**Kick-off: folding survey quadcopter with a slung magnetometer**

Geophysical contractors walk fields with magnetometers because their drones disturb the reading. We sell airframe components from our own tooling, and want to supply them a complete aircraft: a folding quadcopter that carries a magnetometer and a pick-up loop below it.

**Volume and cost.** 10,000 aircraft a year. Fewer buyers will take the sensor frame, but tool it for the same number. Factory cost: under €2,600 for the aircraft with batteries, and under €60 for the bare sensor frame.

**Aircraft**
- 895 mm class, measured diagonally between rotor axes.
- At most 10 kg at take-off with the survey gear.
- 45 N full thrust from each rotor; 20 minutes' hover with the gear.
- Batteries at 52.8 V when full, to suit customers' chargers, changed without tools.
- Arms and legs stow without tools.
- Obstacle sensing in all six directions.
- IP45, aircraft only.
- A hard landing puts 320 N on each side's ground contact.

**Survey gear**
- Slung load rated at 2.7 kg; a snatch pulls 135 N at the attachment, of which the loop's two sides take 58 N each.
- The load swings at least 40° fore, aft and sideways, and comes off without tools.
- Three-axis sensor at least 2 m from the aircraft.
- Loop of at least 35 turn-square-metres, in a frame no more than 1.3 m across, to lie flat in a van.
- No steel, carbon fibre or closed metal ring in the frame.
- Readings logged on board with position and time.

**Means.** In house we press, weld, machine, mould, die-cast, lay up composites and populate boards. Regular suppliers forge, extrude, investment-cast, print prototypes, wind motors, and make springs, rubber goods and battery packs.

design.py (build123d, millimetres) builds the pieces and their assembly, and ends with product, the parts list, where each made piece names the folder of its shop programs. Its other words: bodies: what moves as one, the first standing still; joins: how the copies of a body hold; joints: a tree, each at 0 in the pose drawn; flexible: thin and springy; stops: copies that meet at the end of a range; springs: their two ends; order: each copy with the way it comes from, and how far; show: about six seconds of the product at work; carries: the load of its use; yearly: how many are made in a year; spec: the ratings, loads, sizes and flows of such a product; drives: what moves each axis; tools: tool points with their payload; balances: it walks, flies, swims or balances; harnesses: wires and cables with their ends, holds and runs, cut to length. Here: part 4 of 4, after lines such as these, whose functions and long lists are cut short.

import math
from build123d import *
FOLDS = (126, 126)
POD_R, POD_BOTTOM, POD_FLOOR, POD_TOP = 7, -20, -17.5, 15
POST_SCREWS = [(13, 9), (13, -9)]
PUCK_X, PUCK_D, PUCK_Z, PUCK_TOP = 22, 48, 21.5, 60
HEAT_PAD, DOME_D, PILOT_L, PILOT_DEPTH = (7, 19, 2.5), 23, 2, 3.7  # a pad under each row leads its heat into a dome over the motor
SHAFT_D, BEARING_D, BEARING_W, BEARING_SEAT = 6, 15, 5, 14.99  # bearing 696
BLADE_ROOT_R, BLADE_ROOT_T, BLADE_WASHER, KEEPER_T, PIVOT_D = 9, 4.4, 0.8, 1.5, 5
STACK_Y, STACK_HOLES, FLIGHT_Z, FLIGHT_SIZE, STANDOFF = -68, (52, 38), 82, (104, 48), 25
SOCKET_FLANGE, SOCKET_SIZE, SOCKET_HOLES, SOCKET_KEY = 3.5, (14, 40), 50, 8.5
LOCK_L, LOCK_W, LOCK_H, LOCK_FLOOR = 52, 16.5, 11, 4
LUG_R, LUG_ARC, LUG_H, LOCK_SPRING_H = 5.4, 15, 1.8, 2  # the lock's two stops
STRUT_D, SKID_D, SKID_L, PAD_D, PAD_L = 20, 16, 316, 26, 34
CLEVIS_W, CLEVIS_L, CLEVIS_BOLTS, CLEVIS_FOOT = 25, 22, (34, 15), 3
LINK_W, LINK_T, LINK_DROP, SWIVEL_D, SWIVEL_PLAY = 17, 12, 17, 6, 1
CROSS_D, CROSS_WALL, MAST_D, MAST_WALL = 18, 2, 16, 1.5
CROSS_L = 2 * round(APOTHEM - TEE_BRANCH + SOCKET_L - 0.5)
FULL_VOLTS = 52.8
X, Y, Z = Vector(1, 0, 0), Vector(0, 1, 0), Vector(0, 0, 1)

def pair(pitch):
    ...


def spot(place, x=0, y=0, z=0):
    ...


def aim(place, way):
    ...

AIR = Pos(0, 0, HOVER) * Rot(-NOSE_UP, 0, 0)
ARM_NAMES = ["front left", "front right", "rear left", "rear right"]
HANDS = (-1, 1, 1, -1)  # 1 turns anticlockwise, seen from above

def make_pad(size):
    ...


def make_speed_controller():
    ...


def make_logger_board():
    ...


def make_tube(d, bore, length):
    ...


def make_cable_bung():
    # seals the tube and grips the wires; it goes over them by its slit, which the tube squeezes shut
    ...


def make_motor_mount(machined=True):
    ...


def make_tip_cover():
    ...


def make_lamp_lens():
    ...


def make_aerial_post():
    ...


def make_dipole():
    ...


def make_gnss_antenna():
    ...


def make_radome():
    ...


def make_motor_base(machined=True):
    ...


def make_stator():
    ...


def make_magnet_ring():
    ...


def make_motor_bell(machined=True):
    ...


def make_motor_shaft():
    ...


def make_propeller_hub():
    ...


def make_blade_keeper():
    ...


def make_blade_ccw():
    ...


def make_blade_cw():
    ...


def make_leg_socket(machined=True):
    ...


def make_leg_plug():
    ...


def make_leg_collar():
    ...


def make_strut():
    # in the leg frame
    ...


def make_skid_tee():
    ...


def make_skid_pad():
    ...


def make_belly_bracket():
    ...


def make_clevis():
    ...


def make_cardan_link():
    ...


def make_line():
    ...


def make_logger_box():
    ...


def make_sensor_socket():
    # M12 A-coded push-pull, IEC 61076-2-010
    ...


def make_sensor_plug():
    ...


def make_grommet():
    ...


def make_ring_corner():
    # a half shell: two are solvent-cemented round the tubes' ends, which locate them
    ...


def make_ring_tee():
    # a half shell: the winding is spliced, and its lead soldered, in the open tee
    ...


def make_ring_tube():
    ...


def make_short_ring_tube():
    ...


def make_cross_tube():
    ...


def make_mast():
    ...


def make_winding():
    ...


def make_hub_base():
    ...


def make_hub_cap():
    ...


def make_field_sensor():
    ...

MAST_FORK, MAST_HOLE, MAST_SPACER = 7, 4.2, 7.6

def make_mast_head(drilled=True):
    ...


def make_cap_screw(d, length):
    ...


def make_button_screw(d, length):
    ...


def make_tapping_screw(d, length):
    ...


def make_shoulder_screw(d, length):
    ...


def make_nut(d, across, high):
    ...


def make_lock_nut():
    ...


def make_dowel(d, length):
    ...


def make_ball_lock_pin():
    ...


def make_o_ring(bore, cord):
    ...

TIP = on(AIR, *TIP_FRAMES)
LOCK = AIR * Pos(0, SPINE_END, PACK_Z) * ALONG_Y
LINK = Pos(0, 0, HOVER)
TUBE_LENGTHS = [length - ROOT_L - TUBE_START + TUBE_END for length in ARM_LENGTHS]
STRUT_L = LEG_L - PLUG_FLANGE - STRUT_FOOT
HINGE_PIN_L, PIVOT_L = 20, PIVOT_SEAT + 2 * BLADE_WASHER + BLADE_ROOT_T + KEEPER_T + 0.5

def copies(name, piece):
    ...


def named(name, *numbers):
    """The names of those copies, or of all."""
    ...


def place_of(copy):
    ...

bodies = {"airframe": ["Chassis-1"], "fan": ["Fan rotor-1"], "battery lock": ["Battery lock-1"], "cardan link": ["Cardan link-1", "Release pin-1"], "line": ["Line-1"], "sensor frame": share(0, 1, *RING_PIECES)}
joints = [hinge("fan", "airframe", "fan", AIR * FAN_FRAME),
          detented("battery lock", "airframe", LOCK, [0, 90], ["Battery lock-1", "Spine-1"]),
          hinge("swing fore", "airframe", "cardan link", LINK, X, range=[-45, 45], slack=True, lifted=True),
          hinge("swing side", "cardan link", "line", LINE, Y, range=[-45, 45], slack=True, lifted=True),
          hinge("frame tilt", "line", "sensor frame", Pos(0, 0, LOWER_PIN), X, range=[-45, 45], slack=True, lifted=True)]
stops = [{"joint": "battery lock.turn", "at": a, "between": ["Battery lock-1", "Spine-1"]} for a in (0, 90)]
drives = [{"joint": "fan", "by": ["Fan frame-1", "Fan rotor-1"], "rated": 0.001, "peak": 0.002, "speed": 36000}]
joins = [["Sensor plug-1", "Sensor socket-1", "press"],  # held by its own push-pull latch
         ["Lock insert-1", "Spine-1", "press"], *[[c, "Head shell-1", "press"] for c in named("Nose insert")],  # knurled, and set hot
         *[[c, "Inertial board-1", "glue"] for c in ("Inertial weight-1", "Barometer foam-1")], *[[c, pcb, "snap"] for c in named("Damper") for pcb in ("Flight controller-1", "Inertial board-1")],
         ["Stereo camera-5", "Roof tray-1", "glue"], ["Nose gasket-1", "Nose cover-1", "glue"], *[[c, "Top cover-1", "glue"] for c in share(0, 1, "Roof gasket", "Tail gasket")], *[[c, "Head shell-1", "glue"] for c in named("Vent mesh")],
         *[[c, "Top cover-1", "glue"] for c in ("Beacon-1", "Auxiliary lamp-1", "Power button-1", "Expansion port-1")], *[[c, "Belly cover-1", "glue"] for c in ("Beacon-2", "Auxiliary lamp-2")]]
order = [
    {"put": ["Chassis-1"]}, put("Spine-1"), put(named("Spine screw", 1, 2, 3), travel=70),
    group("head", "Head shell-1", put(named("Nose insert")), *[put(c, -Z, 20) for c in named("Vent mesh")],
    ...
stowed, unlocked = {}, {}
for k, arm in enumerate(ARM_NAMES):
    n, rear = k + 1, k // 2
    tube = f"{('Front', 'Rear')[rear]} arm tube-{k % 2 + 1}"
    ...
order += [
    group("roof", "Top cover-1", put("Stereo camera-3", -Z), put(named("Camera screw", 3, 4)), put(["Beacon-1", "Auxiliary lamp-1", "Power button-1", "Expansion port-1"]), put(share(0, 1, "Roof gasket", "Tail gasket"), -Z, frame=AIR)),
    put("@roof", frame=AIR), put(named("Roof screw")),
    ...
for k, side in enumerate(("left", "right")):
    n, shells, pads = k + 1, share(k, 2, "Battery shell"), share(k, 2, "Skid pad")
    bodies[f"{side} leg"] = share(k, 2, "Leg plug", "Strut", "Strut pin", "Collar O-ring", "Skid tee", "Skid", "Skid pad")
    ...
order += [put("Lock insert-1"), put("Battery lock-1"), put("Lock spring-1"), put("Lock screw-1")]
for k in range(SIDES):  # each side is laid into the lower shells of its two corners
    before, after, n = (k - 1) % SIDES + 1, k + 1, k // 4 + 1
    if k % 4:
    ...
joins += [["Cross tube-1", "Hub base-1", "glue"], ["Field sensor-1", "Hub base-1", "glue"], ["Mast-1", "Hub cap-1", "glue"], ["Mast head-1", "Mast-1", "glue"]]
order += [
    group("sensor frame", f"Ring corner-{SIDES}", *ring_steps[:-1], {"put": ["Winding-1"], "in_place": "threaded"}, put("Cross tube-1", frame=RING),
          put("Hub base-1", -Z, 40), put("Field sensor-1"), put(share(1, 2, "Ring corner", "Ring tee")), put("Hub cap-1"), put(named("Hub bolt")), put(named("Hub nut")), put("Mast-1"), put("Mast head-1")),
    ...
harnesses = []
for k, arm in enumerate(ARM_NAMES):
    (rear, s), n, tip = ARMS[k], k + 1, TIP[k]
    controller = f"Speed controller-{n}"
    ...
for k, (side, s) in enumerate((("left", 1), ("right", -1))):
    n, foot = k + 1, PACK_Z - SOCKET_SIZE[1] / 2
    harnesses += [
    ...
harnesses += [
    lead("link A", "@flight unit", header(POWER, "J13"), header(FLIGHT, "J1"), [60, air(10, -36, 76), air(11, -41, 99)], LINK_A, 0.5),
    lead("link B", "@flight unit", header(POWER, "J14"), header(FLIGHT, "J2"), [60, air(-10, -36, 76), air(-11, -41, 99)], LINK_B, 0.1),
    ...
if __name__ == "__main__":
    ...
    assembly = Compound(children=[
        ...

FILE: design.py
        *copies("Cable bung", make_cable_bung()),  # Cable bung
        *copies("Motor mount", make_motor_mount()),  # Motor mount
        *copies("Tip cover", make_tip_cover()),  # Tip cover
        *copies("Tip screw", make_cap_screw(2.5, 10)),  # Tip screw
        *copies("Lamp lens", make_lamp_lens()),  # Lamp lens
        *copies("Heat pad", make_pad(HEAT_PAD)),  # Heat pad
        *copies("Speed controller", make_speed_controller()),  # Speed controller
        *copies("Controller screw", make_cap_screw(2, 6)),  # Controller screw
        *copies("Aerial post", make_aerial_post()),  # Aerial post
        *copies("Post screw", make_tapping_screw(2.2, 9.5)),  # Post screw
        *copies("Dipole", make_dipole()),  # Dipole
        *copies("GNSS antenna", make_gnss_antenna()),  # GNSS antenna
        *copies("Antenna screw", make_button_screw(2.5, 6)),  # Antenna screw
        *copies("Radome", make_radome()),  # Radome
        *copies("Motor base", make_motor_base()),  # Motor base
        *copies("Motor screw", make_button_screw(3, 8)),  # Motor screw
        *copies("Motor stator", make_stator()),  # Motor stator
        *copies("Bearing outer ring", make_tube(BEARING_D, 9.4, BEARING_W)),  # Bearing outer ring
        *copies("Bearing inner ring", make_tube(8.9, SHAFT_D, BEARING_W)),  # Bearing inner ring
        *copies("Motor rotor ring", make_magnet_ring()),  # Motor rotor ring
        *copies("Motor bell", make_motor_bell()),  # Motor bell

        *copies("Motor shaft", make_motor_shaft()),  # Motor shaft
        *copies("Bearing spring", make_tube(8.8, 6.2, 0.5)),  # Bearing spring
        *copies("Shaft washer", make_tube(9, 3.2, 0.8)),  # Shaft washer
        *copies("Shaft screw", make_button_screw(3, 6)),  # Shaft screw
        *copies("Propeller hub", make_propeller_hub()),  # Propeller hub
        *copies("Hub screw", make_cap_screw(3, 14)),  # Hub screw
        *copies("Blade CCW", make_blade_ccw()),  # Blade CCW
        *copies("Blade CW", make_blade_cw()),  # Blade CW
        *copies("Blade washer", make_tube(14, 5.2, BLADE_WASHER)),  # Blade washer
        *copies("Blade keeper", make_blade_keeper()),  # Blade keeper
        *copies("Blade spring", make_tube(10, 5.3, 0.5)),  # Blade spring
        *copies("Blade screw", make_shoulder_screw(PIVOT_D, PIVOT_L)),  # Blade screw
        *copies("Leg socket", make_leg_socket()),  # Leg socket
        *copies("Leg screw", make_cap_screw(3, 12)),  # Leg screw
        *copies("Leg pin", make_dowel(3, 22)),  # Leg pin
        *copies("Leg plug", make_leg_plug()),  # Leg plug
        *copies("Leg collar", make_leg_collar()),  # Leg collar
        *copies("Collar O-ring", make_o_ring(STRUT_D, 2)),  # Collar O-ring
        *copies("Strut", make_strut()),  # Strut
        *copies("Strut pin", make_dowel(3, STRUT_D)),  # Strut pin
        *copies("Skid tee", make_skid_tee()),  # Skid tee
        *copies("Skid", make_tube(SKID_D, SKID_D - 2, SKID_L)),  # Skid
        *copies("Skid pad", make_skid_pad()),  # Skid pad
        *copies("Belly bracket", make_belly_bracket()),  # Belly bracket
        *copies("Bracket screw", make_cap_screw(3, 18)),  # Bracket screw
        *copies("Clevis", make_clevis()),  # Clevis
        *copies("Clevis screw", make_button_screw(3, 6)),  # Clevis screw
        *copies("Clevis bolt", make_shoulder_screw(SWIVEL_D, CLEVIS_W)),  # Clevis bolt
        *copies("Cardan link", make_cardan_link()),  # Cardan link
        *copies("Release pin", make_ball_lock_pin()),  # Release pin
        *copies("Swivel washer", make_tube(10, 5.3, 1)),  # Swivel washer
        *copies("Swivel nut", make_lock_nut()),  # Swivel nut
        *copies("Line", make_line()),  # Line
        *copies("Logger box", make_logger_box()),  # Logger box
        *copies("Logger screw", make_button_screw(3, 6)),  # Logger screw
        *copies("Logger board", make_logger_board()),  # Logger board
        *copies("Logger board screw", make_tapping_screw(2.2, 6.5)),  # Logger board screw
        *copies("Grommet", make_grommet()),  # Grommet
        *copies("Sensor socket", make_sensor_socket()),  # Sensor socket
        *copies("Socket nut", make_nut(12, 14, 2)),  # Socket nut
        *copies("Sensor plug", make_sensor_plug()),  # Sensor plug
        *copies("Ring corner", make_ring_corner()),  # Ring corner
        *copies("Ring tube", make_ring_tube()),  # Ring tube
        *copies("Short ring tube", make_short_ring_tube()),  # Short ring tube
        *copies("Ring tee", make_ring_tee()),  # Ring tee
        *copies("Cross tube", make_cross_tube()),  # Cross tube
        *copies("Winding", make_winding()),  # Winding
        *copies("Hub base", make_hub_base()),  # Hub base
        *copies("Hub cap", make_hub_cap()),  # Hub cap
        *copies("Hub bolt", make_cap_screw(3, 12)),  # Hub bolt
        *copies("Hub nut", make_nut(3, 5.5, 2.4)),  # Hub nut
        *copies("Field sensor", make_field_sensor()),  # Field sensor
        *copies("Mast", make_mast()),  # Mast
        *copies("Mast head", make_mast_head()),  # Mast head
        *copies("Mast spacer", make_tube(SWIVEL_D, MAST_HOLE - 0.1, MAST_SPACER)),  # Mast spacer
        *copies("Mast bolt", make_cap_screw(4, 20)),  # Mast bolt
        *copies("Mast nut", make_nut(4, 7, 3.2)),  # Mast nut
    ])

GREY, DARK, BLACK, LENS, CARBON = "#85868c plastic", "#3c3d41 plastic", "#1d1e20 plastic", "#08080c plastic", "#17181a plastic"
PAINT, GREEN, PALE, CREAM = "#202124 paint", "green plastic", "#d6d6d8 plastic", "#f1efd9 plastic"
MOTOR = "frameless brushless outrunner motor 6009, 24 slots, 28 poles, 130 KV, 52 V 900 W"


def made(name, material, finish):
    return {"folder": name.lower().replace(" ", "_"), "material": material, "finish": finish}


def bought(name, material, finish, grams, threads=()):
    return {"bought": name, "material": material, "finish": finish, "grams": grams, **({"threads": threads} if threads else {})}


def thread(d, pitch, z0, z1, places=((0, 0),), male=False):
    return [{"male": male, "d": d, "pitch": pitch, "from": [x, y, z0], "to": [x, y, z1]} for x, y in places]


def flying(turns, fore, side):
    return {**{f"{arm} rotor": 360 * turns * hand for arm, hand in zip(ARM_NAMES, HANDS)}, "fan": 360 * turns, "swing fore": fore, "frame tilt": -fore, "swing side": side}


def folded(rear):
    return {f"{arm} fold": FOLDS[rear] for arm in ARM_NAMES[2 * rear:2 * rear + 2]}


product = {
    "name": "Survey quadcopter with suspended magnetometer loop",
    "yearly": 10000,  # of the aircraft; far fewer get the sensor frame, which is tooled here for the same number
    "pieces": {
        "Chassis": made("Chassis", "aluminium A380", PAINT),
        "Belly gasket": made("Belly gasket", "foam", "black rubber"),
        "Belly cover": made("Belly cover", "PC-ABS", BLACK),
        "Head shell": made("Head shell", "PA6-GF30", DARK),
        "Nose cover": made("Nose cover", "PC-ABS", GREY),
        "Top cover": made("Top cover", "PC-ABS", GREY),
        "Roof tray": made("Roof tray", "PC-ABS", DARK),
        "Spine": made("Spine", "PA6-GF30", BLACK),
        "Belly spacer": bought("spacer 4.5 x 3.2 x 10", "aluminium 6061-T6", "aluminium", 0.2),
        "Belly washer": {"bought": "ISO7089 M3"},
        "Belly screw": {"bought": "ISO4762 M3x16", "finish": "blackened steel"},
        "Head screw": {"bought": "ISO7380 M3x8", "finish": "blackened steel"},
        "Nose gasket": made("Nose gasket", "foam", "black rubber"),
        "Nose insert": {"bought": "INSERT M2.5x4"},
        "Nose screw": {"bought": "ISO4762 M2.5x6", "finish": "blackened steel"},
        "Roof gasket": made("Roof gasket", "foam", "black rubber"),
        "Tail gasket": made("Tail gasket", "foam", "black rubber"),
        "Roof screw": {"bought": "TAPPING 2.9x9.5", "finish": "blackened steel"},
        "Spine screw": {"bought": "TAPPING 2.9x9.5", "finish": "blackened steel"},
        "Battery lock": made("Battery lock", "PA6-GF30", BLACK),
        "Lock insert": {"bought": "INSERT M4x8"},
        "Lock screw": bought("shoulder screw 5 x 6, M4, 12.9", "alloy steel 12.9", "blackened steel", 3.4, thread(4, 0.7, -2, -8, male=True)),
        "Lock spring": bought("crest-to-crest wave spring 5.3 x 8, 3.6 free, 35 N at 2, 1.1 solid", "stainless spring steel 301", "stainless steel", 0.2),
        "Battery shell": made("Battery shell", "PC-ABS V0", DARK),
        "Cell stack": bought("lithium polymer pouch cells, stack of 12 in series, 46.2 V (52.8 V full), 5935 mAh, 274 Wh, with two 10k thermistors between the cells, on leads", "lithium polymer cells", "aluminium", 1185),
        "Cell liner": made("Cell liner", "foam", "black rubber"),
        "Cell pad": made("Cell pad", "foam", "black rubber"),
        "End pad": made("End pad", "foam", "black rubber"),
        "Battery board": made("Battery board", "FR4", GREEN),
        "Pack receptacle": bought("battery blade receptacle, keyed, 4 poles, 60 V 60 A, board mount", "PBT, plated copper", BLACK, 11),
        "Charge gauge": bought("charge indicator, 4 LEDs and key, 3.3 V", "PC", BLACK, 2),
        "Battery socket": bought("battery blade connector, keyed, 4 poles, 60 V 60 A, panel mount, with leads", "PBT, plated copper", BLACK, 16, [{"male": False, "d": 2.5, "pitch": 0.45, "from": [x, -SOCKET_FLANGE, 0], "to": [x, 0, 0]} for x, _ in pair(SOCKET_HOLES)]),
        "Socket screw": {"bought": "ISO7380 M2.5x5", "finish": "blackened steel"},
        "Power board": made("Power board", "FR4", GREEN),
        "Power board screw": {"bought": "ISO7380 M3x6", "finish": "blackened steel"},
        "Radio module": bought("radio link module 2.4 / 5.8 GHz, serial and Ethernet, 5 V 2.5 W", "FR4, tin plate", "nickel", 20),
        "RTK receiver": bought("dual-antenna RTK GNSS receiver module with second compass, NMEA and time pulse outputs, 5 V 1 W", "FR4, tin plate", "nickel", 18),
        "Module screw": {"bought": "ISO4762 M3x12", "finish": "blackened steel"},
        "Flight controller": made("Flight controller", "FR4", GREEN),
        "Inertial board": made("Inertial board", "FR4", GREEN),
        "Inertial weight": made("Inertial weight", "brass C360", "brass"),
        "Barometer foam": bought("self-adhesive open-cell foam pad 9 x 11 x 5", "foam", "black rubber", 0.05),
        "Damper": bought("silicone damping ball 8 x 8, for 3.2 holes in 1.6 boards, 0.13 N/mm", "silicone", "grey rubber", 0.2),
        "Standoff": bought("hexagon standoff M3 x 25, male-female", "aluminium", "aluminium", 1.7, thread(3, 0.5, 0, -6, male=True) + thread(3, 0.5, STANDOFF, STANDOFF - 7)),
        "Vision processor": bought("vision processor module, 7 camera inputs, Ethernet video output, 24 V 8 W", "FR4, aluminium", "nickel", 35),
        "Heat sink": made("Heat sink", "aluminium 6063-T6", "aluminium"),
        "Sink screw": {"bought": "ISO4762 M3x16", "finish": "blackened steel"},
        "Fan frame": bought("sealed fan with brushless motor, 40 mm, 5 V 0.9 W", "PBT, glass-filled", BLACK, 9.9),
        "Fan rotor": bought("sealed fan with brushless motor, 40 mm, 5 V 0.9 W", "PBT, glass-filled", DARK, 6.8),
        "Fan screw": {"bought": "ISO7380 M3x16", "finish": "blackened steel"},
        "Fan nut": {"bought": "ISO4032 M3"},
        "Vent mesh": bought("self-adhesive filter mesh for a 40 mm fan, water-repellent, 0.3 mm openings", "polyester", BLACK, 0.2),
        "Front stereo camera": bought("stereo camera module with infrared ranger, 86 mm base", "aluminium, glass", LENS, 18),
        "Stereo camera": bought("stereo camera module with infrared ranger, 64 mm base", "aluminium, glass", LENS, 14),
        "Pilot camera": bought("FPV camera module 960p, 145 degrees", "PC, glass", LENS, 7),
        "Camera screw": {"bought": "TAPPING 2.2x6.5", "finish": "blackened steel"},
        "Flank screw": {"bought": "ISO4762 M2x12", "finish": "blackened steel"},
        "Flank nut": {"bought": "ISO4032 M2"},
        "Beacon": bought("LED strobe beacon 5 V 0.5 W, sealed, with solder lugs", "PC", "white plastic", 3),
        "Auxiliary lamp": bought("LED lamp 5 V 0.5 W, sealed, with solder lugs", "PC", "white plastic", 2),
        "Power button": bought("sealed push button 12 mm, with solder lugs", "PC, silicone", BLACK, 2),
        "Expansion port": bought("sealed USB-C panel socket, with leads", "PBT, stainless", BLACK, 3),
        "Hinge root": made("Hinge root", "aluminium A380", PAINT),
        "Root screw": {"bought": "ISO4762 M3x8", "finish": "blackened steel"},
        "Arm ferrule": made("Arm ferrule", "aluminium A380", PAINT),
        "Hinge pin": {"bought": "ISO2338 4x20"},
        "Hinge bush": bought("flanged plain bush 4 x 5.5 x 4, flange 9.5, plastic", "filled PA6 with solid lubricant", DARK, 0.12),
        "Hinge spring": {**bought("disc spring DIN 2093 A, 8 x 4.2 x 0.4, 210 N", "spring steel 51CrV4", "blackened steel", 0.11), "flexible": True},
        "Tube pin": {"bought": "ISO2338 2.5x6"},
        "Lock sleeve": made("Lock sleeve", "PA6-GF30", BLACK),
        "Stop ring": made("Stop ring", "rubber EPDM", "black rubber"),
        "Front arm tube": bought(f"carbon-fibre tube 22 x 20, {TUBE_LENGTHS[0]} long, cross-drilled", "carbon fibre", CARBON, 25),
        "Rear arm tube": bought(f"carbon-fibre tube 22 x 20, {TUBE_LENGTHS[1]} long, cross-drilled", "carbon fibre", CARBON, 27),
        "Cable bung": made("Cable bung", "silicone", "black rubber"),
        "Motor mount": made("Motor mount", "aluminium A380", PAINT),
        "Tip cover": made("Tip cover", "PA6-GF30", BLACK),
        "Tip screw": {"bought": "ISO4762 M2.5x10", "finish": "blackened steel"},
        "Lamp lens": made("Lamp lens", "PC", "#22e65a plastic"),
        "Heat pad": bought("self-adhesive thermal gap pad 7 x 19 x 3, squeezed to 2.5, 5 W/mK", "silicone", "grey rubber", 1),
        "Speed controller": made("Speed controller", "FR4", GREEN),
        "Controller screw": {"bought": "ISO4762 M2x6", "finish": "blackened steel"},
        "Aerial post": made("Aerial post", "PC", BLACK),
        "Post screw": {"bought": "TAPPING 2.2x9.5", "finish": "blackened steel"},
        "Dipole": bought("adhesive dipole aerial 2.4 / 5.8 GHz, with U.FL pigtail", "FR4", GREEN, 2),
        "GNSS antenna": bought("helical multi-band GNSS antenna, with U.FL pigtail", "PC, copper foil", BLACK, 16, thread(2.5, 0.45, POD_TOP, POD_TOP + 6, [(x - PUCK_X, y) for x, y in POST_SCREWS])),
        "Antenna screw": {"bought": "ISO7380 M2.5x6", "finish": "blackened steel"},
        "Radome": made("Radome", "PC", DARK),
        "Motor base": made("Motor base", "aluminium A380", PAINT),
        "Motor screw": {"bought": "ISO7380 M3x8", "finish": "blackened steel"},
        "Motor stator": bought(MOTOR, "electrical steel, copper", "copper", 105),
        "Bearing outer ring": {"bought": "BEARING 696"},
        "Bearing inner ring": {"bought": "BEARING 696"},
        "Motor rotor ring": bought(MOTOR, "steel, NdFeB magnets", "blackened steel", 50),
        "Motor bell": made("Motor bell", "aluminium A380", PAINT),
        "Motor shaft": made("Motor shaft", "stainless steel 420", "stainless steel"),
        "Bearing spring": bought("wave washer 6.2 x 8.8 x 0.15, spring, 1.1 free, 15 N at 0.5", "stainless spring steel 301", "stainless steel", 0.04),
        "Shaft washer": bought("large or penny washer ISO7093 M3, 9 x 0.8, zinc steel", "mild steel", "zinc steel", 0.35),
        "Shaft screw": {"bought": "ISO7380 M3x6", "finish": "blackened steel"},
        "Propeller hub": made("Propeller hub", "aluminium 7075-T6", "black anodised aluminium"),
        "Hub screw": {"bought": "ISO4762 M3x14", "finish": "blackened steel"},
        "Blade CCW": made("Blade CCW", "PA6-GF30", BLACK),
        "Blade CW": made("Blade CW", "PA6-GF30", BLACK),
        "Blade washer": bought("nylon friction washer 5.2 x 14 x 0.8", "PA6", "white plastic", 0.12),
        "Blade keeper": made("Blade keeper", "aluminium 5052-H32", "black anodised aluminium"),
        "Blade spring": bought("wave washer 5.3 x 10 x 0.2, spring, 1.2 free, 30 N at 0.5", "stainless spring steel 301", "stainless steel", 0.1),
        "Blade screw": bought("shoulder screw 5 x 10, M4, 12.9", "alloy steel 12.9", "blackened steel", 4, thread(4, 0.7, -2, -8, male=True)),
        "Leg socket": made("Leg socket", "aluminium A380", PAINT),
        "Leg screw": {"bought": "ISO4762 M3x12", "finish": "blackened steel"},
        "Leg pin": {"bought": "ISO2338 3x22"},
        "Leg plug": made("Leg plug", "aluminium 6061-T6", "black anodised aluminium"),
        "Leg collar": made("Leg collar", "PA6-GF30", BLACK),
        "Collar O-ring": {"bought": "ORING 20x2"},
        "Strut": bought(f"carbon-fibre tube 20 x 18, {STRUT_L} long, cross-drilled and notched", "carbon fibre", CARBON, 20),
        "Strut pin": {"bought": "ISO2338 3x20"},
        "Skid tee": made("Skid tee", "PA6-GF30", BLACK),
        "Skid": bought(f"carbon-fibre tube 16 x 14, {SKID_L} long", "carbon fibre", CARBON, 23),
        "Skid pad": made("Skid pad", "rubber EPDM", "black rubber"),
        "Belly bracket": made("Belly bracket", "aluminium 5052-H32", "black anodised aluminium"),
        "Bracket screw": {"bought": "ISO4762 M3x18", "finish": "blackened steel"},
        "Clevis": made("Clevis", "aluminium 6061-T6", "black anodised aluminium"),
        "Clevis screw": {"bought": "ISO7380 M3x6", "finish": "blackened steel"},
        "Clevis bolt": bought("shoulder screw 6 x 25, M5, ISO 7379, 12.9", "alloy steel 12.9", "blackened steel", 8, thread(5, 0.8, -2.4, -9.5, male=True)),
        "Cardan link": made("Cardan link", "aluminium 6061-T6", "black anodised aluminium"),
        "Release pin": bought("ball lock pin 6 x 12, round handle with push button", "stainless steel, aluminium", "stainless steel", 10),
        "Swivel washer": {"bought": "ISO7089 M5"},
        "Swivel nut": {"bought": "ISO7040 M5"},
        "Line": bought("braided polyester line 6 mm, 2.25 m between spliced thimble eyes", "polyester", "#141a2a plastic", 60),
        "Logger box": made("Logger box", "ASA", BLACK),
        "Logger screw": {"bought": "ISO7380 M3x6", "finish": "blackened steel"},
        "Logger board": made("Logger board", "FR4", GREEN),
        "Logger board screw": {"bought": "TAPPING 2.2x6.5", "finish": "blackened steel"},
        "Grommet": bought("rubber membrane grommet for a 10 hole in a 4.8 wall", "rubber EPDM", "black rubber", 0.5),
        "Sensor socket": bought("M12 push-pull panel socket, 8 poles, with leads", "nickel-plated brass", "nickel", 12, thread(12, 1, 0, 6, male=True)),
        "Socket nut": bought("panel nut M12 x 1", "nickel-plated brass", "nickel", 1.1, thread(12, 1, 0, 2)),
        "Sensor plug": bought("M12 push-pull plug, 8 poles", "nickel-plated brass", "nickel", 22),
        "Ring corner": made("Ring corner", "PVC", BLACK),
        "Ring tube": made("Ring tube", "PVC", PALE),
        "Short ring tube": made("Short ring tube", "PVC", PALE),
        "Ring tee": made("Ring tee", "PVC", BLACK),
        "Cross tube": bought(f"glass-epoxy tube {CROSS_D} x {CROSS_D - 2 * CROSS_WALL}, {CROSS_L} long, cross-drilled", "FR4", CREAM, 184),
        "Winding": bought("multicore cable 50 x 0.14, 3.4 m, cores joined in series as a 50-turn coil", "copper in PVC", "grey rubber", 500),
        "Hub base": made("Hub base", "PA6-GF30", BLACK),
        "Hub cap": made("Hub cap", "PA6-GF30", BLACK),
        "Hub bolt": bought("nylon socket cap screw M3 x 12", "PA6", BLACK, 0.2, thread(3, 0.5, 0, -12, male=True)),
        "Hub nut": bought("nylon nut M3", "PA6", BLACK, 0.06, thread(3, 0.5, 0, 2.4)),
        "Field sensor": bought("three-axis fluxgate magnetometer with coil preamplifier, potted, 5 V, analogue outputs", "acetal, epoxy", "white plastic", 45),
        "Mast": made("Mast", "phenolic laminate", CREAM),
        "Mast head": made("Mast head", "PA6-GF30", CREAM),
        "Mast spacer": bought("nylon spacer 6 x 4.1 x 7.6", "PA6", "white plastic", 0.13),
        "Mast bolt": bought("nylon socket cap screw M4 x 20", "PA6", "white plastic", 0.45, thread(4, 0.7, -12, -20, male=True)),
        "Mast nut": bought("nylon nut M4", "PA6", "white plastic", 0.11, thread(4, 0.7, 0, 3.2)),
    },
    "bodies": bodies,
    "joins": joins,
    "joints": joints,
    "stops": stops,
    "springs": [{"copy": "Lock spring-1", "from": ["airframe", spot(LOCK, z=LOCK_FLOOR + LOCK_SPRING_H)], "to": ["battery lock", spot(LOCK, z=LOCK_FLOOR)]}],
    "drives": drives,
    "tools": [{"on": "Clevis-1", "at": LINK.position, "payload_kg": 2.7}],
    "balances": True,
    "harnesses": harnesses,
    "order": order,
    "show": [{"move": flying(3, 8, 0), "seconds": 1.2, "steady": True}, {"move": flying(6, -8, 4), "seconds": 1.2, "steady": True}, {"move": flying(9, 0, 0), "seconds": 1.2, "steady": True},
             {"move": unlocked, "seconds": 1}, {"move": {joint: value + flying(9, 0, 0).get(joint, 0) for joint, value in stowed.items()}, "seconds": 0.8},
             {"move": folded(0), "seconds": 1}, {"move": folded(1), "seconds": 1}],
    "carries": [{"on": ["Clevis-1"], "newtons": 27}],
    "spec": {"grams": 8300,  # 6.3 kg of aircraft with batteries; the 2 kg of bracket, logger, line and frame are an estimate
             "volts": FULL_VOLTS,
             "ip": 45,  # of the aircraft alone; the sealant in its fixed seams and the lacquer on its boards are not drawn
             "loads": [{"on": "Clevis-1", "newtons": 135, "way": -Z, "at": LINK.position},  # a snatch of five times the rated payload
                       *[{"on": tee, "newtons": 58, "way": -Z, "at": place_of(tee).position} for tee in named("Ring tee", 1, 2)],  # the ring's share of that snatch
                       *[{"on": tee, "newtons": 320, "way": aim(AIR, Z), "at": place_of(tee).position} for tee in named("Skid tee")],  # a hard landing
                       *[{"on": f"Motor mount-{k + 1}", "newtons": 45, "way": aim(tip, Z), "at": tip.position} for k, tip in enumerate(TIP)]]},  # full thrust
}
